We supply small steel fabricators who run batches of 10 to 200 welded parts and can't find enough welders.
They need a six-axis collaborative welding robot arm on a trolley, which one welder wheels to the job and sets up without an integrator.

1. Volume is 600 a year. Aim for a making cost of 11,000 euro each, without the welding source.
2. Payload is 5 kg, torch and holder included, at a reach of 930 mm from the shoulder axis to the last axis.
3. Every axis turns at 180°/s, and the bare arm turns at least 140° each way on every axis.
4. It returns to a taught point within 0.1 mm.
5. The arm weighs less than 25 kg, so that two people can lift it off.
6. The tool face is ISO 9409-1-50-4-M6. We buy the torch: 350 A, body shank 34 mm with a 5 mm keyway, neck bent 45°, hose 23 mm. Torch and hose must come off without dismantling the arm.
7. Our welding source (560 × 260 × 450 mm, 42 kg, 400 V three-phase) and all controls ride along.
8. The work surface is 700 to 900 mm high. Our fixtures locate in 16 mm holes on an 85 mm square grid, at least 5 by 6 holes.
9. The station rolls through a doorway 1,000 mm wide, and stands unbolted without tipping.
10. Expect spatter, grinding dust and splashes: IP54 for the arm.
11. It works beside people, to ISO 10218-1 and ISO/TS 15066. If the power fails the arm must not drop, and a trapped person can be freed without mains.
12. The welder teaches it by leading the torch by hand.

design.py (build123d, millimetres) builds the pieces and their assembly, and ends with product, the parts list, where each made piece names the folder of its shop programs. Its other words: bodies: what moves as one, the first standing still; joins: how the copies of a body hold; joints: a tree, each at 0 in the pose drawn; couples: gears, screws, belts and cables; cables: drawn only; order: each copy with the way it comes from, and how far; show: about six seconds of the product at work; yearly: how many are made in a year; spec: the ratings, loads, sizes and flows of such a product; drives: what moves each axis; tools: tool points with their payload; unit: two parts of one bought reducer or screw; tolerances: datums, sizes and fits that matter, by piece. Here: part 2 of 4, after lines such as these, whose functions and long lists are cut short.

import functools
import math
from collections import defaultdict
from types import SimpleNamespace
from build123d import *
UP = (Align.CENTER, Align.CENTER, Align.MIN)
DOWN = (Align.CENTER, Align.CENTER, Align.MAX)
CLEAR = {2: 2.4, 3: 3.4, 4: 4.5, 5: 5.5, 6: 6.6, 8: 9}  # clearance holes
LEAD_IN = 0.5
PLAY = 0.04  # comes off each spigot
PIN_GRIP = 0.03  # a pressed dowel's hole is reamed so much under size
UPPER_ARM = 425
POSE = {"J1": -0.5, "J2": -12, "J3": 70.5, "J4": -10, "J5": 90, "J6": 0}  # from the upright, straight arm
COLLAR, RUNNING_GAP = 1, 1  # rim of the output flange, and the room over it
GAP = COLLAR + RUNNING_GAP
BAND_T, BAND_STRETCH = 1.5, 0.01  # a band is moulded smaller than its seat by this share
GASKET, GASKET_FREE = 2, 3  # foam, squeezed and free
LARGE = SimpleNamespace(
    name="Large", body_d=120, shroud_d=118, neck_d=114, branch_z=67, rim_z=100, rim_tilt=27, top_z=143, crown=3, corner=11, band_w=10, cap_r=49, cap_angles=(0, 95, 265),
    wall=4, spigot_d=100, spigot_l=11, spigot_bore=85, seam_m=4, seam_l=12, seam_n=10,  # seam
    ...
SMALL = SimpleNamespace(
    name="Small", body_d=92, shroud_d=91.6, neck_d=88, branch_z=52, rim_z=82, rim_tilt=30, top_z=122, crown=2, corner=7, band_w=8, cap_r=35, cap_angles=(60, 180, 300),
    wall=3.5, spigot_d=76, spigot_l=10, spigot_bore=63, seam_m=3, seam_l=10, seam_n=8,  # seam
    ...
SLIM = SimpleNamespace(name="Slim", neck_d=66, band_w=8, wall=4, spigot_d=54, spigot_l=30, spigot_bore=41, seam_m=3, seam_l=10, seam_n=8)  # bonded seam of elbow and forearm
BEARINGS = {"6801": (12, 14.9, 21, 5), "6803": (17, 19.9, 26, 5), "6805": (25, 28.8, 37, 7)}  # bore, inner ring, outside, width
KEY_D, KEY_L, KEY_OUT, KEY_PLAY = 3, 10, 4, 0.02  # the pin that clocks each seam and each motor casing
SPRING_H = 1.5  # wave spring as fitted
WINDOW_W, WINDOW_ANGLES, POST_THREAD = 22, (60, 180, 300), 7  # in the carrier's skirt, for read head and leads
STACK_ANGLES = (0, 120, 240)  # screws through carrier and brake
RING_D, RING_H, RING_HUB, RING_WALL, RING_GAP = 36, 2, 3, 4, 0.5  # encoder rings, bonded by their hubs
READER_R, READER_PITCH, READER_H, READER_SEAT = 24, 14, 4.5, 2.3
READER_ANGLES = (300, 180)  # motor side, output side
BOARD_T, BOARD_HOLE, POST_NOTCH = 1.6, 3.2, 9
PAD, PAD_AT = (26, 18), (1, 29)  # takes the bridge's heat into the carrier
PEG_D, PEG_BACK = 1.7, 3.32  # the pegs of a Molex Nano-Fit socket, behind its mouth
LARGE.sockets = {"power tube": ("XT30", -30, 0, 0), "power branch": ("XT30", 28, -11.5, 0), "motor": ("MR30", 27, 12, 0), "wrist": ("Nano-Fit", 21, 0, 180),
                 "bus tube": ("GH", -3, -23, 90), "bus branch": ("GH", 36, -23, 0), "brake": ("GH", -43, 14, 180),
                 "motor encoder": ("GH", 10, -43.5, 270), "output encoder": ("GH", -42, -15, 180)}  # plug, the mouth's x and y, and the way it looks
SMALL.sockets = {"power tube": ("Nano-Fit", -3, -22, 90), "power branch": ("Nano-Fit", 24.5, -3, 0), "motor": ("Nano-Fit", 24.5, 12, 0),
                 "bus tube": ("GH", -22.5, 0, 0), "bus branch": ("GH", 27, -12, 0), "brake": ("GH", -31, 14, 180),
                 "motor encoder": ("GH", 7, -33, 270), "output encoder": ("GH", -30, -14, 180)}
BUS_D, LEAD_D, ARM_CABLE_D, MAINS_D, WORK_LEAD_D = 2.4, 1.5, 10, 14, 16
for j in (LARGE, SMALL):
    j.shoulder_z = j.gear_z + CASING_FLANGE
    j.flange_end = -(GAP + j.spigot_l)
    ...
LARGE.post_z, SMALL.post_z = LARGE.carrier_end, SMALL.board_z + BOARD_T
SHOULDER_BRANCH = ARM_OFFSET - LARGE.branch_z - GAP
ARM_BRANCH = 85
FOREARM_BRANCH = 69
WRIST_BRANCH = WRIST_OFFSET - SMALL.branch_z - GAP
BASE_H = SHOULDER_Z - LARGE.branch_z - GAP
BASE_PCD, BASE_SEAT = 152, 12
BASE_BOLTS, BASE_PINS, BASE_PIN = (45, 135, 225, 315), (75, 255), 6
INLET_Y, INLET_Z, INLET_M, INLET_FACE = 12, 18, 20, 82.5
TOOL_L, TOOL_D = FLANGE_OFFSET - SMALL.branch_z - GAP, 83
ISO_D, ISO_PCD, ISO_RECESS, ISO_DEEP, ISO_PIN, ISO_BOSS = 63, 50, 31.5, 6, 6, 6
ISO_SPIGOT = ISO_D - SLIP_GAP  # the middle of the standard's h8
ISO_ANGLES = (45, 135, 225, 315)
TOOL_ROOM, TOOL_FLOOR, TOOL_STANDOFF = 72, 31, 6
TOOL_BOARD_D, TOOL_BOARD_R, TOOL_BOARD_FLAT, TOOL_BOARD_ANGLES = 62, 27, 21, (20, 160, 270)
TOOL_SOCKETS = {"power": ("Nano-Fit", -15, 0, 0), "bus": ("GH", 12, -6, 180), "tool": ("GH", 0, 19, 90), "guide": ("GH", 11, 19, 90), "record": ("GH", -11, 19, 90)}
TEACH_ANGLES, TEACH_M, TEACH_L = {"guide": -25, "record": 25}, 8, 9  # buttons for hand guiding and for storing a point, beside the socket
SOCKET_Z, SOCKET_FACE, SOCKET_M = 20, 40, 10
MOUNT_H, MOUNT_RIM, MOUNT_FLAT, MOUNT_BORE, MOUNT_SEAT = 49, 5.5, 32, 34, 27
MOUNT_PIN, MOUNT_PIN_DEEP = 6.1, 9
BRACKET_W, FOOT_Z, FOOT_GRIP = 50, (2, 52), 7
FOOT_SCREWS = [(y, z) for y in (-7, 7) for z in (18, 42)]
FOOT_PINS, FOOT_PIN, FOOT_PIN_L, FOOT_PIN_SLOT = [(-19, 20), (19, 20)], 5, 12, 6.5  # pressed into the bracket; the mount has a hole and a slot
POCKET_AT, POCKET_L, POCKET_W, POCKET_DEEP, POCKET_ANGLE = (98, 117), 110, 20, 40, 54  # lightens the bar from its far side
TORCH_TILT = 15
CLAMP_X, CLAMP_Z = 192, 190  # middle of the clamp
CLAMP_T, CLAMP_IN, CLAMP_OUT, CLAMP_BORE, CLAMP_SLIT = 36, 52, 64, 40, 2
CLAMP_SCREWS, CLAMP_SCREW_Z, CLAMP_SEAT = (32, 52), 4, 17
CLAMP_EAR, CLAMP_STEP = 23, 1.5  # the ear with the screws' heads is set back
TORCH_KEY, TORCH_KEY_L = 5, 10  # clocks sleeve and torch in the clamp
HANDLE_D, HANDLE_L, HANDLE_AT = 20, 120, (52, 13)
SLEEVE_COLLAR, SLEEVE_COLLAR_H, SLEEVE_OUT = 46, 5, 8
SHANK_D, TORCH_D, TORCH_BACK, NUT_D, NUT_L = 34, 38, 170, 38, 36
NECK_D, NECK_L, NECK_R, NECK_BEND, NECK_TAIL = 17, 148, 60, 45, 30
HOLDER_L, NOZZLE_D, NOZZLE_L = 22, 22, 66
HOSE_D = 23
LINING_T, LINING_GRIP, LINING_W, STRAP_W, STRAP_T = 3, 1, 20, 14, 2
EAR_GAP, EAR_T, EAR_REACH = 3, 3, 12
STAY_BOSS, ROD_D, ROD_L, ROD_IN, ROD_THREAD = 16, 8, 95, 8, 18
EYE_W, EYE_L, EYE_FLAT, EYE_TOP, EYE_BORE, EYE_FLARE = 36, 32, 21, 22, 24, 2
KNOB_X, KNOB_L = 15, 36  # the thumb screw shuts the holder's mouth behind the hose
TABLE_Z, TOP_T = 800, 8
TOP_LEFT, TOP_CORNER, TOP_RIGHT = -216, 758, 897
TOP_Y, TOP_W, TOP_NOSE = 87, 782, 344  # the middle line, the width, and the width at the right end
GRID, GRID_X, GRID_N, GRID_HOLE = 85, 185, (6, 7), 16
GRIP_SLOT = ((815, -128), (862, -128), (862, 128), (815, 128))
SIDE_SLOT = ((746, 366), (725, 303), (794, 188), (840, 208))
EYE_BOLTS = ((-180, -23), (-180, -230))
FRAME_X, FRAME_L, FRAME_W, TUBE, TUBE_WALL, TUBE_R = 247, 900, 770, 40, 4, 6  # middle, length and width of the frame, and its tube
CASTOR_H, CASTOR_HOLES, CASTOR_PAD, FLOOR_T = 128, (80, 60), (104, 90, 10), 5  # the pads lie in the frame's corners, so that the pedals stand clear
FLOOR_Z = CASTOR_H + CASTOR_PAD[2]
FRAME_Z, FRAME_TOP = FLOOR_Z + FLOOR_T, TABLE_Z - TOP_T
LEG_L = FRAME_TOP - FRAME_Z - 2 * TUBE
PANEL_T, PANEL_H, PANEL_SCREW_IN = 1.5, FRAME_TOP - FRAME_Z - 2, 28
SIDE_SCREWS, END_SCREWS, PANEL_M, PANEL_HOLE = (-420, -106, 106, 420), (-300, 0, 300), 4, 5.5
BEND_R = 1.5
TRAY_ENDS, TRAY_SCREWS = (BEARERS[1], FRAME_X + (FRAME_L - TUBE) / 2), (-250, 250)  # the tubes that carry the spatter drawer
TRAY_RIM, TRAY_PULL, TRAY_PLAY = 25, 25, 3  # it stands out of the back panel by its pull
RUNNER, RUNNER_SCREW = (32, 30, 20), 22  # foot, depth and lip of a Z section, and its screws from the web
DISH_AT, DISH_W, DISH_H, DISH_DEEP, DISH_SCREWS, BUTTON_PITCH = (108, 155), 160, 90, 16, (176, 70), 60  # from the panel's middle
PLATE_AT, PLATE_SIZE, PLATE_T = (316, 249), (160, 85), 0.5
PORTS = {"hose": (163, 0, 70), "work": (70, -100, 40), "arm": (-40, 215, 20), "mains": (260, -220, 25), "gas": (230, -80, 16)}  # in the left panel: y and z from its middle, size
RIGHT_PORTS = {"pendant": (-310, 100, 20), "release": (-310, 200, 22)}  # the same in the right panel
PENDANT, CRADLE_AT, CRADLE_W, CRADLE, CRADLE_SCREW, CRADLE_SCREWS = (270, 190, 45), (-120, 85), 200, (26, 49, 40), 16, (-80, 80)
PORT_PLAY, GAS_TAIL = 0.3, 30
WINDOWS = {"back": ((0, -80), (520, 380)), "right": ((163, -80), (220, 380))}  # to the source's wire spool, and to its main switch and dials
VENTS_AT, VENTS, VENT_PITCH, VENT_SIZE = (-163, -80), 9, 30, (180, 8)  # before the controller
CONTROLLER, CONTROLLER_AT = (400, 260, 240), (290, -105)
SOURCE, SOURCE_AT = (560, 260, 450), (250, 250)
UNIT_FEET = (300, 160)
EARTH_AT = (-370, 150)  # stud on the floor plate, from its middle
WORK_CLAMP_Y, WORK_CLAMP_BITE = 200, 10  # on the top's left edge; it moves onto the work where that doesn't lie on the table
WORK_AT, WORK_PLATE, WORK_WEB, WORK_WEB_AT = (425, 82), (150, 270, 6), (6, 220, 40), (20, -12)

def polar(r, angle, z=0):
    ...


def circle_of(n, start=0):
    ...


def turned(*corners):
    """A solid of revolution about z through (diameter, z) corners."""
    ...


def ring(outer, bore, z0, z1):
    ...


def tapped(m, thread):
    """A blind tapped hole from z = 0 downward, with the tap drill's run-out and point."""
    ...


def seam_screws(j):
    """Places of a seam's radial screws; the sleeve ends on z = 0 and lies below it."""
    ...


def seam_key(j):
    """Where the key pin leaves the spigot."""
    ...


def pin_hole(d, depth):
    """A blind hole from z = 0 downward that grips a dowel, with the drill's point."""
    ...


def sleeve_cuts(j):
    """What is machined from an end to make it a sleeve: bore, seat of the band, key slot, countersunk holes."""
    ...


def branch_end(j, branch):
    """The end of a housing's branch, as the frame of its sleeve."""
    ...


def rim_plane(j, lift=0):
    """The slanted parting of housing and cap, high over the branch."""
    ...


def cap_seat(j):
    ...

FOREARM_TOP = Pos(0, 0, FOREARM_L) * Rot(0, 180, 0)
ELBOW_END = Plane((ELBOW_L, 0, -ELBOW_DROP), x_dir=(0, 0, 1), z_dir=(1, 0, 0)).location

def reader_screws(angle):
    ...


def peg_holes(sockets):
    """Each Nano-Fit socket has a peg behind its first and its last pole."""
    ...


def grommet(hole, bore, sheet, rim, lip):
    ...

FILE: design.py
def wave_spring(j):
    outer, wave = BEARINGS[j.rear][2] / 2 - 0.2, (SPRING_H - j.spring_t) / 2
    edges = [Edge.make_spline([polar(r, a, wave + wave * math.cos(math.radians(3 * a))) for a in circle_of(36)], periodic=True) for r in (outer - j.spring_w, outer)]
    with BuildPart() as spring:
        extrude(Face.make_surface_from_curves(*edges), amount=j.spring_t, dir=(0, 0, 1))
    return spring.part


# ================================================================ standard fasteners
SCREW_HEADS = {"ISO4762": {2: (3.8, 1.5), 3: (5.5, 2.5), 4: (7, 3), 5: (8.5, 4), 6: (10, 5), 8: (13, 6)}, "ISO10642": {3: (6.72, 2), 4: (8.96, 2.5)},
               "ISO7380": {3: (5.7, 2), 4: (7.6, 2.5), 5: (9.5, 3)}, "ISO4026": {8: (8, 4)}}  # head and key


def screw(standard, m, length):
    head, key = SCREW_HEADS[standard][m]
    top, corners = {"ISO4762": (m, [(m, 0), (head, 0), (head, 0.9 * m), (head - 0.2 * m, m)]),
                    "ISO10642": (0, [(m, (m - head) / 2), (head, 0)]),
                    "ISO7380": (0.55 * m, [(m, 0), (head, 0), (head, 0.08 * m), (0.9 * head, 0.22 * m), (0.68 * head, 0.42 * m), (0.42 * head, 0.55 * m)]),
                    "ISO4026": (0, [(m, 0)])}[standard]
    with BuildPart() as part:
        add(turned((0, -length), (0.8 * m, -length), (m, 0.1 * m - length), *corners, (0, top)))
        with BuildSketch(Plane.XY.offset(top)):
            RegularPolygon(key / 2, 6, major_radius=False)
        extrude(amount=-0.42 * m, mode=Mode.SUBTRACT)
    return part.part


def nut(standard, m):
    flats, metal, height = {4: (7, 3.2, 5), 6: (10, 5.2, 7), 8: (13, 6.8, 9.2)}[m]
    with BuildPart() as part:
        with BuildSketch():
            RegularPolygon(flats / 2, 6, major_radius=False)
            Circle(m / 2, mode=Mode.SUBTRACT)
        extrude(amount=metal)
        if standard == "ISO7040":
            add(turned((m, metal), (0.94 * flats, metal), (0.94 * flats, height - 0.7), (0.8 * flats, height), (m, height)))
    return part.part


def dowel(d, length):
    return turned((0, 0), (0.8 * d, 0), (d, 0.1 * d), (d, length - 0.1 * d), (0.8 * d, length), (0, length))


def standoff(length):
    with BuildPart() as post:
        with BuildSketch():
            RegularPolygon(5.5 / 2, 6, major_radius=False, rotation=30)
        extrude(amount=length)
        Cylinder(1.5, 6, align=DOWN)
        with Locations((0, 0, length)):
            Cylinder(1.5, min(6, length - 0.5), align=DOWN, mode=Mode.SUBTRACT)
    return post.part


# ================================================================ tool end and torch set
SOCKET = Plane((0, SOCKET_FACE, -SOCKET_Z), x_dir=(1, 0, 0), z_dir=(0, 1, 0)).location
CLAMP = Pos(CLAMP_X, 0, CLAMP_Z) * Rot(0, -TORCH_TILT, 0)
NECK_END = Pos(-NECK_R, 0, NECK_L) * Rot(0, -NECK_BEND, 0) * Pos(NECK_R, 0, 0)
TOOL_OUTSIDE = [(SMALL.neck_d - 2 * BAND_T, 0), (SMALL.neck_d - 2 * BAND_T, -SMALL.band_w), (SMALL.neck_d - 1, -SMALL.band_w), (SMALL.neck_d - 1, -SMALL.band_w - 1),
                (TOOL_D, -SMALL.band_w - 4), (TOOL_D, ISO_BOSS + 0.3 - TOOL_L), (TOOL_D - 0.6, ISO_BOSS - TOOL_L), (ISO_SPIGOT, ISO_BOSS - TOOL_L),
                (ISO_SPIGOT, LEAD_IN - TOOL_L), (ISO_SPIGOT - 2 * LEAD_IN, -TOOL_L)]
TOOL_RECESS = [(ISO_RECESS + 2 * LEAD_IN, -TOOL_L), (ISO_RECESS, LEAD_IN - TOOL_L), (ISO_RECESS, ISO_DEEP - TOOL_L)]
TOOL_INSIDE = [(SMALL.spigot_d + 2 * LEAD_IN, 0), (SMALL.spigot_d, -LEAD_IN), (SMALL.spigot_d, -SMALL.spigot_l - 1), (TOOL_ROOM, -SMALL.spigot_l - 1), (TOOL_ROOM, -TOOL_FLOOR)]
ISO_THREAD, ISO_PIN_DEEP = 9.5, 8
TEACH = {name: Rot(0, 0, a) * SOCKET for name, a in TEACH_ANGLES.items()}


def make_tool_end():
    with BuildPart() as end:
        add(turned(*TOOL_OUTSIDE, *TOOL_RECESS, (0, ISO_DEEP - TOOL_L), (0, -TOOL_FLOOR), *TOOL_INSIDE[::-1]))
        add(sleeve_cuts(SMALL)[2:], mode=Mode.SUBTRACT)
        add([Pos(polar(ISO_PCD / 2, a, -TOOL_L)) * Rot(180, 0, 0) * tapped(6, ISO_THREAD) for a in ISO_ANGLES], mode=Mode.SUBTRACT)
        with Locations((ISO_PCD / 2, 0, -TOOL_L)):
            Cylinder(ISO_PIN / 2, ISO_PIN_DEEP, align=UP, mode=Mode.SUBTRACT)
            Cylinder(ISO_PIN / 2 - 0.1, ISO_PIN_DEEP + 1, align=UP, mode=Mode.SUBTRACT)
        add([Pos(polar(TOOL_BOARD_R, a, -TOOL_FLOOR)) * tapped(3, POST_THREAD) for a in TOOL_BOARD_ANGLES], mode=Mode.SUBTRACT)
        with Locations(SOCKET):
            Cylinder(8, 5, align=UP, mode=Mode.SUBTRACT)
            Cylinder(SOCKET_M / 2, 6, align=DOWN, mode=Mode.SUBTRACT)
        with Locations(*TEACH.values()):
            Cylinder(TEACH_M / 2 + 2.5, 5, align=UP, mode=Mode.SUBTRACT)
            Cylinder(TEACH_M / 2, 6, align=DOWN, mode=Mode.SUBTRACT)
    return end.part


def make_tool_board():
    with BuildPart() as board:
        with BuildSketch():
            Circle(TOOL_BOARD_D / 2)
            with Locations((0, TOOL_BOARD_FLAT)):
                Rectangle(TOOL_BOARD_D, TOOL_BOARD_D, align=(Align.CENTER, Align.MIN), mode=Mode.SUBTRACT)
            with Locations(*[polar(TOOL_BOARD_R, a) for a in TOOL_BOARD_ANGLES]):
                Circle(BOARD_HOLE / 2, mode=Mode.SUBTRACT)
            with Locations(*peg_holes(TOOL_SOCKETS)):
                Circle(PEG_D / 2, mode=Mode.SUBTRACT)
        extrude(amount=BOARD_T)
    return board.part


def panel_socket(m, flange, height, behind):
    """A sealed metal socket with a threaded tail, on z = 0."""
    with BuildPart() as socket:
        with BuildSketch():
            RegularPolygon(flange / 2, 6, major_radius=False)
        extrude(amount=3)
        Cylinder(m / 2, height, align=UP)
        Cylinder(m / 2, behind, align=DOWN)
    return socket.part


def make_tool_socket():  # M8, 8 poles
    return panel_socket(SOCKET_M, 13, 7, 9)


def make_teach_button():
    return turned((0, -TEACH_L), (TEACH_M, -TEACH_L), (TEACH_M, 0), (11, 0), (11, 1.5), (10, 2), (7, 2), (7, 3), (0, 3.3))


def make_base_socket():  # M17 hybrid, two poles for power and five for the bus cable
    return panel_socket(INLET_M, 22, 8, 12)


def make_base_plug():
    return turned((INLET_M, 3.5), (25, 3.5), (25, 17), (21, 18), (21, 24), (13, 29), (0, 29), (0, 8), (INLET_M, 8))


MOUNT_OUTSIDE = [(TOOL_D - 0.6, -MOUNT_RIM), (TOOL_D, 0.3 - MOUNT_RIM), (TOOL_D, MOUNT_H - 1), (TOOL_D - 2, MOUNT_H)]
MOUNT_INSIDE = [(ISO_D + 2 * LEAD_IN, -MOUNT_RIM), (ISO_D, LEAD_IN - MOUNT_RIM), (ISO_D, 0), (MOUNT_BORE, 0), (MOUNT_BORE, MOUNT_H)]
FOOT_THREAD, FOOT_PIN_DEEP = 10, FOOT_PIN_L / 2 + 1
FOOT_PIN_HOLES = [Pos(MOUNT_FLAT, y, z) * Rot(0, -90, 0) for y, z in FOOT_PINS]
KEY_SEAT = Pos(0, -BRACKET_W / 2) * Rot(90, 0, 0)  # on the clamp's far side


def make_torch_mount():
    with BuildPart() as mount:
        add(turned(*MOUNT_OUTSIDE, *MOUNT_INSIDE[::-1]))
        with Locations((MOUNT_FLAT, 0, FOOT_Z[0])):
            Box(20, TOOL_D, MOUNT_H, align=(Align.MIN, Align.CENTER, Align.MIN), mode=Mode.SUBTRACT)
        with Locations(*[polar(ISO_PCD / 2, a, MOUNT_H) for a in ISO_ANGLES]):
            CounterBoreHole(CLEAR[6] / 2, 5.5, MOUNT_H - MOUNT_SEAT)
        with Locations((ISO_PCD / 2, 0)):
            Cylinder(MOUNT_PIN / 2, MOUNT_PIN_DEEP, align=UP, mode=Mode.SUBTRACT)
        add([Pos(MOUNT_FLAT, y, z) * Rot(0, 90, 0) * tapped(5, FOOT_THREAD) for y, z in FOOT_SCREWS], mode=Mode.SUBTRACT)
        with BuildSketch(Plane.YZ.offset(MOUNT_FLAT)):
            with Locations(FOOT_PINS[0]):
                Circle((FOOT_PIN + KEY_PLAY) / 2)
            with Locations(FOOT_PINS[1]):
                SlotOverall(FOOT_PIN_SLOT, FOOT_PIN + KEY_PLAY)
        extrude(amount=-FOOT_PIN_DEEP, mode=Mode.SUBTRACT)
    return mount.part


def bracket_outline():
    """The side view, in x and z: foot, slanted bar and clamp."""
    on_clamp = lambda x, z: ((CLAMP * Pos(x, 0, z)).position.X, (CLAMP * Pos(x, 0, z)).position.Z)
    half = CLAMP_T / 2
    corners = [(MOUNT_FLAT, FOOT_Z[0] + 0.5), (MOUNT_FLAT + 2, FOOT_Z[0] + 0.5), on_clamp(-CLAMP_IN, -half), on_clamp(CLAMP_OUT, -half), on_clamp(CLAMP_OUT, half),
               on_clamp(-CLAMP_IN, half), (MOUNT_FLAT, FOOT_Z[1])]
    with BuildSketch() as outline:
        Polygon(*corners, align=None)
        fillet(outline.vertices().sort_by_distance(corners[2])[0], 10)
    return outline.sketch


HANDLE_THREAD, PINCH_THREAD = 12, 15


def make_torch_bracket():
    with BuildPart() as bracket:
        extrude(Plane.XZ * bracket_outline(), amount=BRACKET_W / 2, both=True)
        with BuildSketch(Plane.XZ.offset(BRACKET_W / 2)):
            with Locations(POCKET_AT):
                SlotOverall(POCKET_L, POCKET_W, rotation=POCKET_ANGLE)
        extrude(amount=-POCKET_DEEP, mode=Mode.SUBTRACT)
        add([Pos(MOUNT_FLAT, y, z) * Rot(0, 90, 0) * turned((0, 0), (CLEAR[5], 0), (CLEAR[5], FOOT_GRIP), (10, FOOT_GRIP), (10, 40), (0, 40)) for y, z in FOOT_SCREWS], mode=Mode.SUBTRACT)
        with Locations(CLAMP):
            Cylinder(CLAMP_BORE / 2, CLAMP_T + 1, mode=Mode.SUBTRACT)
            Box(CLAMP_OUT + 1, CLAMP_SLIT, CLAMP_T + 1, align=(Align.MIN, Align.CENTER, Align.CENTER), mode=Mode.SUBTRACT)
            with Locations((CLAMP_EAR, BRACKET_W / 2)):
                Box(CLAMP_OUT, CLAMP_STEP, CLAMP_T + 1, align=(Align.MIN, Align.MAX, Align.CENTER), mode=Mode.SUBTRACT)
        add([at * pin_hole(FOOT_PIN, FOOT_PIN_DEEP) for at in FOOT_PIN_HOLES], mode=Mode.SUBTRACT)
        add(CLAMP * KEY_SEAT * pin_hole(TORCH_KEY, TORCH_KEY_L), mode=Mode.SUBTRACT)
        pinch = tapped(5, PINCH_THREAD) + turned((0, 0), (CLEAR[5], 0), (CLEAR[5], CLAMP_SEAT), (10, CLAMP_SEAT), (10, BRACKET_W / 2), (0, BRACKET_W / 2))
        add([CLAMP * Pos(x, 0, CLAMP_SCREW_Z) * Rot(-90, 0, 0) * pinch for x in CLAMP_SCREWS], mode=Mode.SUBTRACT)
        add(CLAMP * Pos(*HANDLE_AT, -CLAMP_T / 2) * Rot(180, 0, 0) * tapped(8, HANDLE_THREAD), mode=Mode.SUBTRACT)
    return bracket.part


HANDLE_OUTSIDE = [(HANDLE_D - 1, 0), (HANDLE_D, 0.5), (HANDLE_D, HANDLE_L - 2), (HANDLE_D - 4, HANDLE_L)]


def make_teaching_handle():
    with BuildPart() as handle:
        add(turned((0, 0), *HANDLE_OUTSIDE, (0, HANDLE_L)))
        add(Rot(180, 0, 0) * tapped(8, HANDLE_THREAD), mode=Mode.SUBTRACT)
    return handle.part


SLEEVE_L = CLAMP_T + SLEEVE_OUT
SLEEVE_OUTSIDE = [(SLEEVE_COLLAR - 4, -SLEEVE_COLLAR_H), (SLEEVE_COLLAR, -3), (SLEEVE_COLLAR, 0), (CLAMP_BORE - PLAY, 0), (CLAMP_BORE - PLAY, SLEEVE_L - 0.5), (CLAMP_BORE - 1, SLEEVE_L)]


def make_insulating_sleeve():
    with BuildPart() as sleeve:
        add(turned((SHANK_D, -SLEEVE_COLLAR_H), *SLEEVE_OUTSIDE, (SHANK_D, SLEEVE_L)))
        Box(SLEEVE_COLLAR, CLAMP_SLIT, 3 * CLAMP_T, align=(Align.MIN, Align.CENTER, Align.CENTER), mode=Mode.SUBTRACT)
        with Locations(Pos(0, 0, CLAMP_T / 2) * KEY_SEAT):
            Cylinder(TORCH_KEY / 2 + 0.1, TORCH_KEY_L, align=DOWN, mode=Mode.SUBTRACT)
    return sleeve.part


NECK_STUB = (26, CLAMP_T / 2 + SLEEVE_OUT + 1, CLAMP_T / 2 + SLEEVE_OUT + 15)  # thread of the union nut, from and to


def make_torch_body():
    (m, start, end), seat, shank = NECK_STUB, -CLAMP_T / 2 - SLEEVE_COLLAR_H, SHANK_D - 0.02
    with BuildPart() as body:
        add(turned((0, -TORCH_BACK), (TORCH_D - 6, -TORCH_BACK), (TORCH_D - 4, 2 - TORCH_BACK), (TORCH_D - 3, -110), (TORCH_D, -85), (TORCH_D, -35), (TORCH_D - 1, seat),
                   (shank, seat), (shank, start), (m, start), (m, end), (0, end)))
        with Locations((0, TORCH_KEY_L + 0.2 - BRACKET_W / 2, -TORCH_KEY)):  # keyway, open to the front
            Box(TORCH_KEY + KEY_PLAY, SHANK_D, start + TORCH_KEY, align=(Align.CENTER, Align.MAX, Align.MIN), mode=Mode.SUBTRACT)
    return body.part


def make_torch_neck():
    (m, start, end), nut_end = NECK_STUB, CLAMP_T / 2 + NUT_L
    with BuildPart() as neck:
        add(turned((m, start), (NUT_D, start), (NUT_D, nut_end - 3), (NUT_D - 5, nut_end), (NECK_D, nut_end), (NECK_D, NECK_L), (0, NECK_L), (0, end + 1), (m, end + 1)))
        with BuildSketch(Plane.XY.offset(NECK_L)):
            Circle(NECK_D / 2)
        revolve(axis=Axis((-NECK_R, 0, NECK_L), (0, -1, 0)), revolution_arc=NECK_BEND)
        add(NECK_END * ring(NECK_D, 0, 0, NECK_TAIL))
        with Locations((0, 0, start + 6)):  # grip of the union nut
            with PolarLocations(NUT_D / 2 + 1, 8):
                Cylinder(2.5, NUT_L, align=UP, mode=Mode.SUBTRACT)
    return neck.part


def make_tip_holder():
    end = HOLDER_L + NOZZLE_L
    return turned((0, 0), (NOZZLE_D - 2, 0), (NOZZLE_D + 1, 3), (NOZZLE_D + 1, HOLDER_L), (NOZZLE_D - 3, HOLDER_L), (NOZZLE_D - 3, HOLDER_L + 12), (11, HOLDER_L + 14),
                  (11, end - 30), (8, end - 28), (8, end - 6), (4, end), (1.2, end), (1.2, end + 8), (0, end + 8))


def make_gas_nozzle():
    return turned((NOZZLE_D - 3, 0), (NOZZLE_D, 0), (NOZZLE_D, NOZZLE_L - 26), (16, NOZZLE_L), (13.5, NOZZLE_L), (NOZZLE_D - 3, NOZZLE_L - 26))


# ================================================================ hose stand-offs; z along the link, x toward the hose
def clamp_lining(d):
    outer, bore = d + 2 * LINING_T, d - LINING_GRIP
    with BuildPart() as lining:
        add(turned((bore, -LINING_W / 2), (outer + 3, -LINING_W / 2), (outer + 3, -STRAP_W / 2), (outer, -STRAP_W / 2), (outer, STRAP_W / 2), (outer + 3, STRAP_W / 2),
                   (outer + 3, LINING_W / 2), (bore, LINING_W / 2)))
        split(bisect_by=Plane.YZ.offset(EAR_GAP / 2))
    return lining.part


def boss_end(d):
    return d / 2 + LINING_T + STRAP_T + STAY_BOSS


def ear_holes(d):
    return [Pos(0, way * (d / 2 + EAR_REACH)) * Rot(0, -90, 0) for way in (-1, 1)]


def clamp_half(d, boss):
    """Half of a two-screw pipe clamp; the one with the M8 boss has the tapped ears."""
    inner = d / 2 + LINING_T
    with BuildPart() as strap:
        Cylinder(inner + STRAP_T, STRAP_W)
        Box(EAR_GAP + 2 * EAR_T, d + 2 * EAR_REACH + 12, STRAP_W)
        if boss:
            with BuildSketch(Plane.YZ):
                RegularPolygon(6.5, 6, major_radius=False)
            extrude(amount=boss_end(d))
            with BuildSketch(Plane.YZ.offset(boss_end(d))):
                Circle(ROD_D / 2)
            extrude(amount=-ROD_IN - 2, mode=Mode.SUBTRACT)
        Cylinder(inner, STRAP_W, mode=Mode.SUBTRACT)
        split(bisect_by=Plane.YZ.offset(EAR_GAP / 2))
        with Locations(*ear_holes(d)):
            Cylinder((5 if boss else CLEAR[5]) / 2, EAR_GAP + 2 * EAR_T, mode=Mode.SUBTRACT)
    return strap.part


def make_stay_rod():
    return turned((0, 0), (ROD_D - 1, 0), (ROD_D, 0.5), (ROD_D, ROD_L - 0.5), (ROD_D - 1, ROD_L), (0, ROD_L))


KNOB = Pos(KNOB_X, -EYE_W / 2) * Rot(90, 0, 0)


def make_hose_ring():
    """A fork that takes the hose from the side."""
    with BuildPart() as eye:
        with Locations((-EYE_FLAT, 0)):
            Box(EYE_FLAT + EYE_TOP, EYE_W, EYE_L, align=(Align.MIN, Align.CENTER, Align.CENTER))
        with Locations(Pos(0, 0, EYE_L / 2), Rot(180, 0, 0) * Pos(0, 0, EYE_L / 2)):
            CounterSinkHole(EYE_BORE / 2, EYE_BORE / 2 + EYE_FLARE, EYE_L / 2, 90)
        Box(EYE_TOP, EYE_BORE, EYE_L, align=(Align.MIN, Align.CENTER, Align.CENTER), mode=Mode.SUBTRACT)
        Cylinder(ROD_D / 2, EYE_FLAT, rotation=(0, -90, 0), align=UP, mode=Mode.SUBTRACT)
        with Locations(KNOB):
            Cylinder(CLEAR[5] / 2, EYE_W / 2, align=DOWN, mode=Mode.SUBTRACT)
            Cylinder(2.5, EYE_W, align=DOWN, mode=Mode.SUBTRACT)
    return eye.part


def make_thumb_screw():
    with BuildPart() as knob:
        add(turned((0, -KNOB_L), (5, -KNOB_L), (5, 0), (10, 0), (10, 3), (16, 4), (16, 8), (13, 10), (0, 10)))
        with Locations((0, 0, 3)):
            with PolarLocations(9.3, 6):
                Cylinder(2.5, 10, align=UP, mode=Mode.SUBTRACT)
    return knob.part


# ================================================================ trolley
GRID_HOLES = [(GRID_X + GRID * i, TOP_Y + GRID * (k - GRID_N[1] // 2)) for i in range(GRID_N[0]) for k in range(GRID_N[1])]
CASTORS = [(x * (FRAME_L - CASTOR_PAD[0]) / 2, y * (FRAME_W - CASTOR_PAD[1]) / 2) for x in (-1, 1) for y in (-1, 1)]
CASTOR_BOLTS = [(a * CASTOR_HOLES[0] / 2, b * CASTOR_HOLES[1] / 2) for a in (-1, 1) for b in (-1, 1)]
FEET = [(a * UNIT_FEET[0] / 2, b * UNIT_FEET[1] / 2) for a in (-1, 1) for b in (-1, 1)]
UNIT_BOLTS = [(x - FRAME_X + a, y - TOP_Y + b) for x, y in (CONTROLLER_AT, SOURCE_AT) for a, b in FEET]
DISH_BOLTS = [(a * DISH_SCREWS[0] / 2, b * DISH_SCREWS[1] / 2) for a in (-1, 1) for b in (-1, 1)]
SCREW_ROWS = [way * ((FRAME_TOP - FRAME_Z) / 2 - PANEL_SCREW_IN) for way in (-1, 1)]
CROSS_L = FRAME_W - 2 * TUBE
TRAY_X, TRAY_SPAN = sum(TRAY_ENDS) / 2, TRAY_ENDS[1] - TRAY_ENDS[0] - 2 * RUNNER_SCREW
TRAY_W, TRAY_L, TRAY_Z = TRAY_SPAN - 2 * TRAY_PLAY, FRAME_W + TRAY_PULL - TRAY_PLAY, FRAME_TOP - TUBE - RUNNER[1]
LUG_T = 2


def top_outline():
    half, nose = TOP_W / 2, TOP_NOSE / 2
    with BuildSketch() as top:
        with Locations((0, TOP_Y)):
            Polygon((TOP_LEFT, -half), (TOP_CORNER, -half), (TOP_RIGHT, -nose), (TOP_RIGHT, nose), (TOP_CORNER, half), (TOP_LEFT, half), align=None)
            for slot in (GRIP_SLOT, SIDE_SLOT, [(x, -y) for x, y in SIDE_SLOT[::-1]]):
                Polygon(*slot, align=None, mode=Mode.SUBTRACT)
        fillet(top.vertices(), 8)
        with Locations(*GRID_HOLES):
            Circle(GRID_HOLE / 2, mode=Mode.SUBTRACT)
    return top.sketch


def make_table_top():
    with BuildPart() as top:
        extrude(top_outline(), amount=-TOP_T)
        for places, d in (([polar(BASE_PCD / 2, a) for a in BASE_BOLTS], 8), ([polar(BASE_PCD / 2, a) for a in BASE_PINS], BASE_PIN - PIN_GRIP), (EYE_BOLTS, 6)):
            with Locations(*places):
                Hole(d / 2)
    return top.part


def tube_holes(side, under):
    """Tapped holes of a tube along x: for the panels they look to -y, for the tray down."""
    return [Pos(x, -TUBE / 2, TUBE / 2 - PANEL_SCREW_IN) * Rot(90, 0, 0) for x in side] + [Pos(x, 0, -TUBE / 2) * Rot(180, 0, 0) for x in under]


def frame_tube(length, side=(), under=()):
    with BuildPart() as tube:
        with BuildSketch(Plane.YZ):
            RectangleRounded(TUBE, TUBE, TUBE_R)
            RectangleRounded(TUBE - 2 * TUBE_WALL, TUBE - 2 * TUBE_WALL, TUBE_R - TUBE_WALL, mode=Mode.SUBTRACT)
        extrude(amount=length / 2, both=True)
        for at in tube_holes(side, under):
            with Locations(at):
                Cylinder(PANEL_M / 2, TUBE_WALL + 1, align=DOWN, mode=Mode.SUBTRACT)
    return tube.part


def make_long_rail():
    return frame_tube(FRAME_L, SIDE_SCREWS)


def make_cross_rail():
    return frame_tube(CROSS_L, END_SCREWS, TRAY_SCREWS)


def make_bearer():
    return frame_tube(CROSS_L, under=TRAY_SCREWS)


def make_leg():
    return frame_tube(LEG_L)


def floor_outline():
    with BuildSketch() as floor:
        RectangleRounded(FRAME_L - 20, FRAME_W - 20, 8)
        with Locations(*UNIT_BOLTS, EARTH_AT):
            Circle(CLEAR[6] / 2, mode=Mode.SUBTRACT)
    return floor.sketch


def make_floor_plate():
    with BuildPart() as floor:
        extrude(floor_outline(), amount=FLOOR_T)
    return floor.part


def make_castor_pad():
    with BuildPart() as pad:
        Box(*CASTOR_PAD, align=UP)
        with Locations(*CASTOR_BOLTS):
            Cylinder(4, CASTOR_PAD[2], align=UP, mode=Mode.SUBTRACT)
    return pad.part


def folded(*corners):
    """The section of a bent sheet, from its middle line."""
    with BuildSketch() as section:
        with BuildLine():
            FilletPolyline(*corners, radius=BEND_R + PANEL_T / 2)
        trace(line_width=PANEL_T)
    return section.sketch


def z_section(sizes, length, screws, screw_y):
    """A strip along x: its foot lies on z = 0, the inner face of its web on y = 0."""
    (foot, deep, lip), half = sizes, PANEL_T / 2
    with BuildPart() as strip:
        extrude(Plane.YZ * folded((-foot, half), (-half, half), (-half, deep + half), (lip, deep + half)), amount=length / 2, both=True)
        with Locations(*[(x, -screw_y) for x in screws]):
            Cylinder(CLEAR[PANEL_M] / 2, PANEL_T, align=UP, mode=Mode.SUBTRACT)
    return strip.part


RUNNER_SIZES = (RUNNER, CROSS_L - 4, TRAY_SCREWS, RUNNER_SCREW)
CRADLE_SIZES = (CRADLE, CRADLE_W, CRADLE_SCREWS, CRADLE_SCREW)
TRAY_CORNER = BEND_R + PANEL_T + 1  # each rim ends so far short of the next


def make_tray_runner():
    return z_section(*RUNNER_SIZES)


def make_pendant_cradle():
    return z_section(*CRADLE_SIZES)


def make_spatter_tray():
    with BuildPart() as tray:
        for plane, across, along in ((Plane.XZ, TRAY_W, TRAY_L), (Plane.YZ, TRAY_L, TRAY_W)):
            rim, floor = (across - PANEL_T) / 2, PANEL_T / 2
            extrude(plane * folded((-rim, TRAY_RIM), (-rim, floor), (rim, floor), (rim, TRAY_RIM)), amount=along / 2 - TRAY_CORNER, both=True)
    return tray.part


def panel_outline(kind):
    """A panel as seen from outside."""
    width, screws = (FRAME_L, SIDE_SCREWS) if kind in ("front", "back") else (FRAME_W, END_SCREWS)
    with BuildSketch() as panel:
        RectangleRounded(width, PANEL_H, 2)
        with Locations(*[(x, y) for x in screws for y in SCREW_ROWS]):
            Circle(PANEL_HOLE / 2, mode=Mode.SUBTRACT)
        if kind == "front":
            with Locations(DISH_AT):
                RectangleRounded(DISH_W, DISH_H, 4, mode=Mode.SUBTRACT)
                with Locations(*DISH_BOLTS):
                    Circle(CLEAR[4] / 2, mode=Mode.SUBTRACT)
        for y, z, d in {"left": PORTS, "right": RIGHT_PORTS}.get(kind, {}).values():
            with Locations((-y if kind == "left" else y, z)):
                Circle((d + PORT_PLAY) / 2, mode=Mode.SUBTRACT)
        if kind == "back":
            with Locations((FRAME_X - TRAY_X, TRAY_Z + TRAY_RIM / 2 - (FRAME_Z + FRAME_TOP) / 2)):
                RectangleRounded(TRAY_W + 2 * TRAY_PLAY, TRAY_RIM + 2 * TRAY_PLAY, 2, mode=Mode.SUBTRACT)
        if kind in WINDOWS:
            with Locations(WINDOWS[kind][0]):
                RectangleRounded(*WINDOWS[kind][1], 20, mode=Mode.SUBTRACT)
        if kind == "right":
            with Locations(VENTS_AT):
                with GridLocations(0, VENT_PITCH, 1, VENTS):
                    SlotOverall(*VENT_SIZE, mode=Mode.SUBTRACT)
            with Locations(*[(CRADLE_AT[0] + x, CRADLE_AT[1] - CRADLE_SCREW) for x in CRADLE_SCREWS]):
                Circle(PANEL_HOLE / 2, mode=Mode.SUBTRACT)
    return panel.sketch


def panel(kind):
    with BuildPart() as part:
        extrude(panel_outline(kind), amount=PANEL_T)
    return part.part


def make_front_panel():
    return panel("front")


def make_back_panel():
    return panel("back")


def make_left_panel():
    return panel("left")


def make_right_panel():
    return panel("right")


def make_rating_plate():
    with BuildPart() as plate:
        with BuildSketch():
            RectangleRounded(*PLATE_SIZE, 3)
        extrude(amount=PLATE_T)
    return plate.part

def make_recessed_dish():
    with BuildPart() as dish:
        Box(DISH_W + 30, DISH_H + 14, 4, align=DOWN)
        Box(DISH_W + 4, DISH_H + 4, DISH_DEEP + 2, align=DOWN)
        Box(DISH_W, DISH_H, DISH_DEEP, align=DOWN, mode=Mode.SUBTRACT)
        with Locations(*DISH_BOLTS):
            Hole(2)
        with GridLocations(BUTTON_PITCH, 0, 2, 1):
            Hole(22.3 / 2)  # IEC 60947-5-1, D22
    return dish.part


def button_body(collar, height):
    """A 22 mm operator in its panel of 2, without fixing ring and contact blocks."""
    with BuildPart() as body:
        add(turned((0, -13), (22, -13), (22, 0), (collar, 0), (collar, 1), (29.5, 1), (29.5, height - 1), (27.5, height), (0, height)))
    return body.part


def make_button_contacts():
    with BuildPart() as contacts:
        add(ring(29, 22, -8, -2))
        with Locations((0, 0, -8)):
            Box(30, 38, 38, align=DOWN)
            Cylinder(11, 6, align=DOWN, mode=Mode.SUBTRACT)
    return contacts.part


def make_start_button():
    return button_body(31, 12)


def make_release_switch():
    with BuildPart() as switch:
        add(button_body(31, 12))
        with Locations((0, 0, 12)):  # its key
            Box(2.5, 22, 24, align=UP)
    return switch.part


def make_stop_button():
    return button_body(44, 11)


def make_stop_head():
    return turned((0, 11), (18, 11), (18, 16), (30, 17), (30, 22), (26, 26), (14, 28), (0, 28))


def make_eye_bolt():
    with BuildPart() as bolt:
        add(turned((0, 1 - TOP_T), (6, 1 - TOP_T), (6, 0), (14, 0), (12, 4), (0, 4)))
        with Locations((0, 0, 13)):
            Torus(9, 2.5, rotation=(90, 0, 0))
    return bolt.part


def make_hose_grommet():  # its hole passes the hose's central connector
    return grommet(PORTS["hose"][2] + PORT_PLAY, HOSE_D + 0.2, PANEL_T, 4, 4)


def make_work_lead_grommet():
    return grommet(PORTS["work"][2] + PORT_PLAY, WORK_LEAD_D + 0.2, PANEL_T, 3, 2)


WORK_SOCKET = (-16, 0, -55)


def make_work_clamp():
    """A screw clamp on the edge of a plate whose top is z = 0, with the lead's socket below."""
    bite, screw_x = WORK_CLAMP_BITE, WORK_CLAMP_BITE / 2
    with BuildPart() as clamp:
        with BuildSketch(Plane.XZ):
            Polygon((-28, -20), (bite, -20), (bite, -TOP_T), (-2, -TOP_T), (-2, 12), (bite + 4, 12), (bite + 4, 26), (-12, 26), (-28, 8), align=None)
        extrude(amount=12, both=True)
        with Locations((screw_x, 0)):
            Cylinder(bite / 2, 46, align=UP)
        with Locations((screw_x, 0, 40)):
            Cylinder(3, 60, rotation=(90, 0, 0))
        with Locations(WORK_SOCKET):
            Cylinder(11, 40, align=UP)
    return clamp.part


def make_teach_pendant():
    width, height, thick = PENDANT
    with BuildPart() as pendant:
        with BuildSketch():
            RectangleRounded(width, height, 15, align=(Align.CENTER, Align.MIN))
        extrude(amount=thick)
        with Locations((-15, height / 2, thick)):  # screen
            Box(width - 70, height - 50, 1, align=DOWN, mode=Mode.SUBTRACT)
        with Locations((width / 2 - 25, height - 28, thick)):  # stop
            Cylinder(15, 18, align=UP)
        with Locations((width / 2 - 25, height - 75, thick)):  # mode key
            Cylinder(9, 8, align=UP)
        with Locations((-width / 2, height / 2, thick / 2)):  # enabling switch
            Box(10, 60, 18)
    return pendant.part


def make_gas_coupling():  # EN 561, for the hose from the bottle's regulator
    m = PORTS["gas"][2]
    with BuildPart() as coupling:
        add(turned((5, -GAS_TAIL), (7, -GAS_TAIL), (7, -12), (m, -12), (m, 0), (19, 0), (19, 10), (22, 11), (22, 32), (9, 32), (9, 12), (5, 12)))
        with BuildSketch():
            RegularPolygon(11, 6, major_radius=False)
            Circle(m / 2, mode=Mode.SUBTRACT)
        extrude(amount=6)
    return coupling.part


def cable_gland(m, cable):
    with BuildPart() as gland:
        add(turned((cable, -9), (m, -9), (m, 0), (m + 2, 0), (m + 2, 18), (cable + 3, 23), (cable, 23)))
        with BuildSketch():
            RegularPolygon(m / 2 + 2, 6, major_radius=False)
            Circle(m / 2, mode=Mode.SUBTRACT)
        extrude(amount=14)
    return gland.part


def gland_nut(m):
    with BuildPart() as nut:
        with BuildSketch():
            RegularPolygon(m / 2 + 3, 6, major_radius=False)
            Circle(m / 2, mode=Mode.SUBTRACT)
        extrude(amount=5)
    return nut.part


def cable_lug(m, barrel):
    with BuildPart() as lug:
        with BuildSketch():
            with Locations((m / 2, 0)):
                SlotCenterToCenter(m, 2 * m)
            Circle(m / 2 + 0.2, mode=Mode.SUBTRACT)
        extrude(amount=LUG_T)
        with Locations((1.5 * m, 0, barrel / 2)):
            Cylinder(barrel / 2, 2.5 * m, rotation=(0, 90, 0), align=UP)
    return lug.part


def make_castor_fork():
    with BuildPart() as fork:
        with BuildSketch():
            RectangleRounded(100, 85, 8)
            with GridLocations(*CASTOR_HOLES, 2, 2):
                Circle(CLEAR[8] / 2, mode=Mode.SUBTRACT)
        extrude(amount=-3)
        Cylinder(34, 22, align=DOWN)
        with BuildSketch(Plane.XZ.offset(18), Plane.XZ.offset(-20.5)):
            Polygon((-22, -19), (-52, -70), (-50, -90), (-28, -90), (22, -30), (22, -19), align=None)
        extrude(amount=2.5)
        with Locations((-38, 0, 50 - CASTOR_H)):
            Cylinder(5, 45, rotation=(90, 0, 0))
        with Locations(Pos(-60, 0, -21) * Rot(0, -5, 0)):  # brake pedal
            Box(70, 30, 2.5)
    return fork.part


def make_castor_wheel():
    with BuildPart() as wheel:
        add(Pos(-38, 0, 50 - CASTOR_H) * Rot(90, 0, 0) * turned((10, -17.5), (24, -17.5), (28, -10), (76, -10), (80, -16), (94, -16), (100, -11), (100, 11), (94, 16), (80, 16),
                                                                 (76, 10), (28, 10), (24, 17.5), (10, 17.5)))
    return wheel.part


def cabinet_unit(size):
    with BuildPart() as unit:
        Box(*size, align=UP)
        fillet(unit.edges().filter_by(Axis.X).group_by(Axis.Z)[-1], 10)
        with Locations(*FEET):
            Cylinder(3, 10, align=UP, mode=Mode.SUBTRACT)
    return unit.part


def make_mains_plug():  # IEC 60309, 32 A
    with BuildPart() as plug:
        add(Rot(0, 90, 0) * turned((0, 0), (26, 0), (44, 40), (64, 60), (64, 110), (57, 110), (57, 150), (0, 150)))
    return plug.part


def make_workpiece():
    """A tacked T-joint, ready for its fillet weld."""
    with BuildPart() as work:
        Box(*WORK_PLATE, align=UP)
        with Locations((*WORK_WEB_AT, WORK_PLATE[2])):
            Box(*WORK_WEB, align=UP)
    return work.part


# ================================================================ the chain of axes, as it stands
def turn(angle):
    return Rot(0, 0, angle)


def lift(z):
    return Pos(0, 0, z)


FLIP = Rot(180, 0, 0)
TABLE = lift(TABLE_Z)
BASE_TOP = TABLE * lift(BASE_H)
H1 = BASE_TOP * lift(GAP) * turn(90 + POSE["J1"])  # H1 to H6: the housings
SHOULDER_END = H1 * branch_end(LARGE, SHOULDER_BRANCH)
H2 = SHOULDER_END * lift(GAP) * turn(POSE["J2"])
H3 = H2 * Pos(UPPER_ARM, 0) * turn(180)
ARM_FOOT, ARM_HEAD = H2 * branch_end(LARGE, ARM_BRANCH), H3 * branch_end(LARGE, ARM_BRANCH)
ELBOW = H3 * turn(POSE["J3"] - 180) * lift(-GAP)
FORE_FOOT = ELBOW * ELBOW_END
FORE_HEAD = FORE_FOOT * FOREARM_TOP
H4 = FORE_HEAD * branch_end(SMALL, FOREARM_BRANCH).inverse()
WRIST_1 = H4 * turn(POSE["J4"]) * lift(-GAP)
H5 = WRIST_1 * branch_end(SMALL, WRIST_BRANCH).inverse()
WRIST_2 = H5 * turn(POSE["J5"]) * lift(-GAP)
H6 = WRIST_2 * branch_end(SMALL, WRIST_BRANCH).inverse()
TOOL_END = H6 * turn(180 + POSE["J6"]) * lift(-GAP)
FLANGE = TOOL_END * lift(-TOOL_L) * FLIP
TORCH = FLANGE * CLAMP
LINKS = ("trolley", "shoulder", "upper arm", "forearm", "wrist 1", "wrist 2", "tool")
AXES = [SimpleNamespace(name=f"J{k + 1}", j=j, at=at, seam=seam, housing=housing_name, case=LINKS[k + (k < 2)], out=LINKS[k + (k >= 2)], rotor=f"J{k + 1} rotor")
        for k, (j, at, seam, housing_name) in enumerate((  # the housings of J1 and J2 ride on their links, the others stand
            (LARGE, H1, BASE_TOP, "Shoulder housing"), (LARGE, H2, SHOULDER_END, "Arm housing"), (LARGE, H3, ELBOW, "Arm housing"),
            (SMALL, H4, WRIST_1, "Forearm housing"), (SMALL, H5, WRIST_2, "Wrist housing"), (SMALL, H6, TOOL_END, "Wrist housing")))]
J1, J2, J3, J4, J5, J6 = AXES
for a in AXES:  # J3 passes the supply on through the wrist's fuse, in the wrist's thinner cores, and has grips of their size
    a.cores, a.grips = (SMALL, "Elbow") if a is J3 else (a.j, a.j.name)

# ================================================================ where each copy lies, on which body, and how it goes in
places, bodies, joins = defaultdict(list), defaultdict(list), []


def put(piece, body, *at):
    names = [f"{piece}-{len(places[piece]) + k + 1}" for k in range(len(at))]
    places[piece] += at
    bodies[body] += names
    return names


def point(frame, p=(0, 0, 0)):
    return [round(v, 3) for v in (frame * Pos(*p)).position]


def heading(frame, d=(0, 0, 1)):
    return [round(v, 6) for v in ((frame * Pos(*d)).position - frame.position).normalized()]


def step(names, frame, travel):
    """Comes down the frame's z, or up it if travel is negative."""
    return {"put": names, "from": heading(frame, (0, 0, travel)), "travel": abs(travel)}


def join(how, a, others):
    joins.extend([a[0], b, how] for b in others)


def group(name, *steps):
    return {"group": name, "steps": list(steps)}


def key_pin(j, sleeve, spigot_copy, body):
    """Pressed into a spigot before its seam is closed."""
    at = sleeve * seam_key(j)
    pin = put("Key pin", body, at * lift(KEY_OUT - KEY_L))
    join("press", spigot_copy, pin)
    return step(pin, at, KEY_L)


def drive_unit(a):
    """One joint, from its bare housing to its board."""
    j, at, out = a.j, a.at, a.seam * lift(GAP)
    fixed = lambda piece, *where: put(f"{j.name} {piece}", a.case, *(where or [at]))
    fast = lambda piece, *where: put(f"{j.name} {piece}", a.rotor, *(where or [at]))
    slow = lambda piece, *where: put(f"{j.name} {piece}", a.out, *(where or [out]))
    ring_of = lambda frame, r, angles, z: [frame * turn(angle) * Pos(r, 0, z) for angle in angles]
    shell, casing, carrier, flange, shaft = put(a.housing, a.case, at), fixed("motor casing"), fixed("encoder carrier"), slow("output flange"), fast("rotor shaft")
    tube, dowel_pin = slow("cable tube"), put("Key pin", a.case, at * Pos(j.gear_pcd / 2, 0, j.gear_z + 0.5))
    a.stator, a.magnets, a.generator, a.output = fixed("stator"), fast("rotor"), fast("wave generator"), slow("flexspline and output ring")
    rear, steady = at * lift(j.rear_z), lift(j.carrier_z)
    rear_inner, rear_outer, steady_outer = fast("rotor bearing inner ring", rear), fixed("rotor bearing outer ring", rear), fixed("tube bearing outer ring", at * steady)
    motor_ring, output_ring = fast("motor encoder ring", at * lift(j.shaft_end) * FLIP), slow("output encoder ring", out * lift(j.carrier_end + RING_GAP))
    under, over = at * turn(READER_ANGLES[0]) * lift(j.carrier_z) * FLIP, at * turn(READER_ANGLES[1]) * lift(j.carrier_end)
    readers = [step(names, side, 30) for side in (under, over)
               for names in (put("Encoder reader", a.case, side), put("Reader screw", a.case, *[side * hole * lift(READER_SEAT) for hole in reader_screws(0)]))]
    posts, board_top = ring_of(at, j.cap_r, j.cap_angles, j.post_z), j.board_z + BOARD_T
    laminate, eye = fixed("servo board", at * lift(j.board_z)), put(f"{a.grips} board grommet", a.case, at * lift(j.board_z))
    board = [step(put("Board standoff", a.case, *ring_of(at, j.board_r, j.board_angles, j.carrier_end)), at, 40), step(laminate, at, 40)]
    if j is LARGE:
        pad = put("Gap pad", a.case, at * Pos(*PAD_AT, j.carrier_end))
        join("glue", carrier, pad)  # self-adhesive
        board = [step(pad, at, 40), *board, step(put("Cover screw", a.case, *ring_of(at, j.board_r, j.board_angles, board_top)), at, 30)]
    grip, lip = put(f"{a.grips} cable grip", a.out, out * lift(j.flange_end) * FLIP), slow("lip seal", out * lift(-RUNNING_GAP))
    seal = fixed("gasket", at * rim_plane(j).location * Pos(GASKET / 2 * math.tan(math.radians(j.rim_tilt)), 0))
    join("glue", casing, a.stator)  # the rotor's bearing floats in the casing, against its spring
    join("glue", shaft, a.magnets + motor_ring)  # the rings take a retaining compound of medium strength, and can be pulled off
    join("glue", tube, output_ring)
    join("glue", flange, lip)
    join("press", shaft, rear_inner)
    join("press", flange, tube + grip)
    join("press", shell, dowel_pin)
    join("press", laminate, eye)
    join("glue", shell, seal)  # self-adhesive
    join("glue", carrier, steady_outer)
    a.closing = [step(seal, at, 70), step(fixed("cap"), at, 80), step(put("Cap screw", a.case, *ring_of(at, j.cap_r, j.cap_angles, cap_seat(j))), at, 20)]
    return [
        group(f"{a.name} motor", step(casing, at, 0.1), step(a.stator + fixed("winding"), at, -70), step(fixed("wave spring", rear * lift(BEARINGS[j.rear][3])), at, -75)),
        group(f"{a.name} gear", step(fixed("circular spline and bearing") + a.output + a.generator, at, 0.1), step(shaft, at, 20),
              step(fast("rotor screw", *ring_of(at, j.in_pcd / 2, circle_of(6), j.rotor_end)), at, 60), step(a.magnets, at, 65), step(rear_outer + rear_inner, at, 35),
              step([f"@{a.name} motor"], at, 95)),
        group(f"{a.name} flange", step(flange, at, 0.1), key_pin(j, a.seam, flange, a.out), step(tube, at, 25), step(lip, at, 130)),
        group(f"{a.name} readers", step(carrier, at, 0.1), step(steady_outer + slow("tube bearing inner ring", out * steady), at, -35), *readers),
        group(a.name, step(shell, at, 0.1), step(dowel_pin, at, -30), step([f"@{a.name} gear"], at, -110),
              step(fixed("reducer screw", *[s * FLIP for s in ring_of(at, j.gear_pcd / 2, j.gear_angles, j.gear_z - j.gear_t)]), at, -35),
              step([f"@{a.name} flange"], at, -135), step(slow("output screw", *[s * FLIP for s in ring_of(out, j.out_pcd / 2, j.gear_angles, j.flange_end)]), at, -20),
              step(fixed("brake") + fast("brake disc"), at, 65), step(motor_ring, at, 45), step([f"@{a.name} readers"], at, 65),
              step(fixed("brake screw", *ring_of(at, j.brake_pcd / 2, STACK_ANGLES, j.carrier_end)), at, 60), step(output_ring, at, 45), *board, step(fixed("cap post", *posts), at, 35),
              step(eye, at, 30), step(grip, at, -10))]  # last, round the leads, whose plugs have passed the bare tube


def seam(j, sleeve, body):
    """Radial screws through a sleeve into its spigot, and the band over them."""
    kind = "Large" if j is LARGE else "Small"
    return [*[step(put(f"{kind} seam screw", body, sleeve * at), sleeve * at, j.seam_l + 3) for at in seam_screws(j)],
            {"put": put(f"{j.name} band", body, sleeve), "in_place": "opened"}]  # a closed ring, stretched over the joint beside it


def arm():
    units = [s for a in AXES for s in drive_unit(a)]
    shell = put("Tool end", "tool", TOOL_END)
    posts = [TOOL_END * Pos(polar(TOOL_BOARD_R, a, -TOOL_FLOOR)) for a in TOOL_BOARD_ANGLES]
    tool = group("tool end", step(shell, TOOL_END, 0.1), step(put("Tool socket", "tool", TOOL_END * SOCKET), TOOL_END * SOCKET, 15),
                 *[step(put("Teach button", "tool", TOOL_END * at), TOOL_END * at, 15) for at in TEACH.values()],
                 step(put("Tool standoff", "tool", *posts), TOOL_END, 40), step(put("Tool board", "tool", TOOL_END * lift(TOOL_STANDOFF - TOOL_FLOOR)), TOOL_END, 30),
                 step(put("Cover screw", "tool", *[at * lift(TOOL_STANDOFF + BOARD_T) for at in posts]), TOOL_END, 30))
    upper, elbow, fore = put("Upper arm", "upper arm", ARM_FOOT), put("Elbow", "forearm", ELBOW), put("Forearm", "forearm", FORE_FOOT)
    join("glue", elbow, fore)  # retaining compound takes the play out of the long spigot
    tubes = [group("upper tube", step(upper, ARM_FOOT, 0.1), *[key_pin(LARGE, end, upper, "upper arm") for end in (ARM_FOOT, ARM_HEAD)]),
             group("fore tube", step(fore, FORE_FOOT, 0.1), key_pin(SLIM, FORE_FOOT, fore, "forearm"), key_pin(SMALL, FORE_HEAD, fore, "forearm"))]
    return [*units, tool, *tubes, group(
        "arm", step(["@J1"], H1, 0.1), step(["@J2"], SHOULDER_END, 30), *seam(LARGE, SHOULDER_END, "shoulder"),
        step(["@upper tube"], ARM_FOOT, 30), *seam(LARGE, ARM_FOOT, "upper arm"), step(["@J3"], ARM_HEAD, -30), *seam(LARGE, ARM_HEAD, "upper arm"),
        step(elbow, ELBOW, -30), *seam(LARGE, ELBOW, "forearm"), step(["@fore tube"], FORE_FOOT, 45), *seam(SLIM, FORE_FOOT, "forearm"),
        step(["@J4"], FORE_HEAD, -30), *seam(SMALL, FORE_HEAD, "forearm"), step(["@J5"], WRIST_1, -30), *seam(SMALL, WRIST_1, "wrist 1"),
        step(["@J6"], WRIST_2, -30), *seam(SMALL, WRIST_2, "wrist 2"), step(["@tool end"], TOOL_END, -30), *seam(SMALL, TOOL_END, "tool"))]


FRAME_MID = Pos(FRAME_X, TOP_Y, (FRAME_Z + FRAME_TOP) / 2)
FLOOR = Pos(FRAME_X, TOP_Y, FLOOR_Z)
PANELS = {kind: FRAME_MID * turn(angle) * Pos(0, -deep / 2) * Rot(90, 0, 0)
          for kind, angle, deep in (("front", 0, FRAME_W), ("right", 90, FRAME_L), ("back", 180, FRAME_W), ("left", -90, FRAME_L))}
PORT = {**{name: PANELS["left"] * Pos(-y, z) for name, (y, z, _) in PORTS.items()}, **{name: PANELS["right"] * Pos(y, z) for name, (y, z, _) in RIGHT_PORTS.items()}}
DISH = PANELS["front"] * Pos(DISH_AT)
START, STOP = (DISH * Pos(way * BUTTON_PITCH / 2, 0, -DISH_DEEP) for way in (-1, 1))
RELEASE, CRADLE_SEAT = PORT["release"] * lift(PANEL_T), PANELS["right"] * Pos(*CRADLE_AT, PANEL_T)
EARTH, WORK_CLAMP = FLOOR * Pos(*EARTH_AT, FLOOR_T), TABLE * Pos(TOP_LEFT, WORK_CLAMP_Y)
RUNNERS = [Pos(TRAY_X, TOP_Y, FRAME_TOP - TUBE) * turn(a) * Pos(0, TRAY_SPAN / 2) * FLIP for a in (90, -90)]
CONTROL_BOX, SOURCE_BOX = (Pos(*at, FRAME_Z) for at in (CONTROLLER_AT, SOURCE_AT))
HOOD = TABLE * lift(GASKET_FREE)
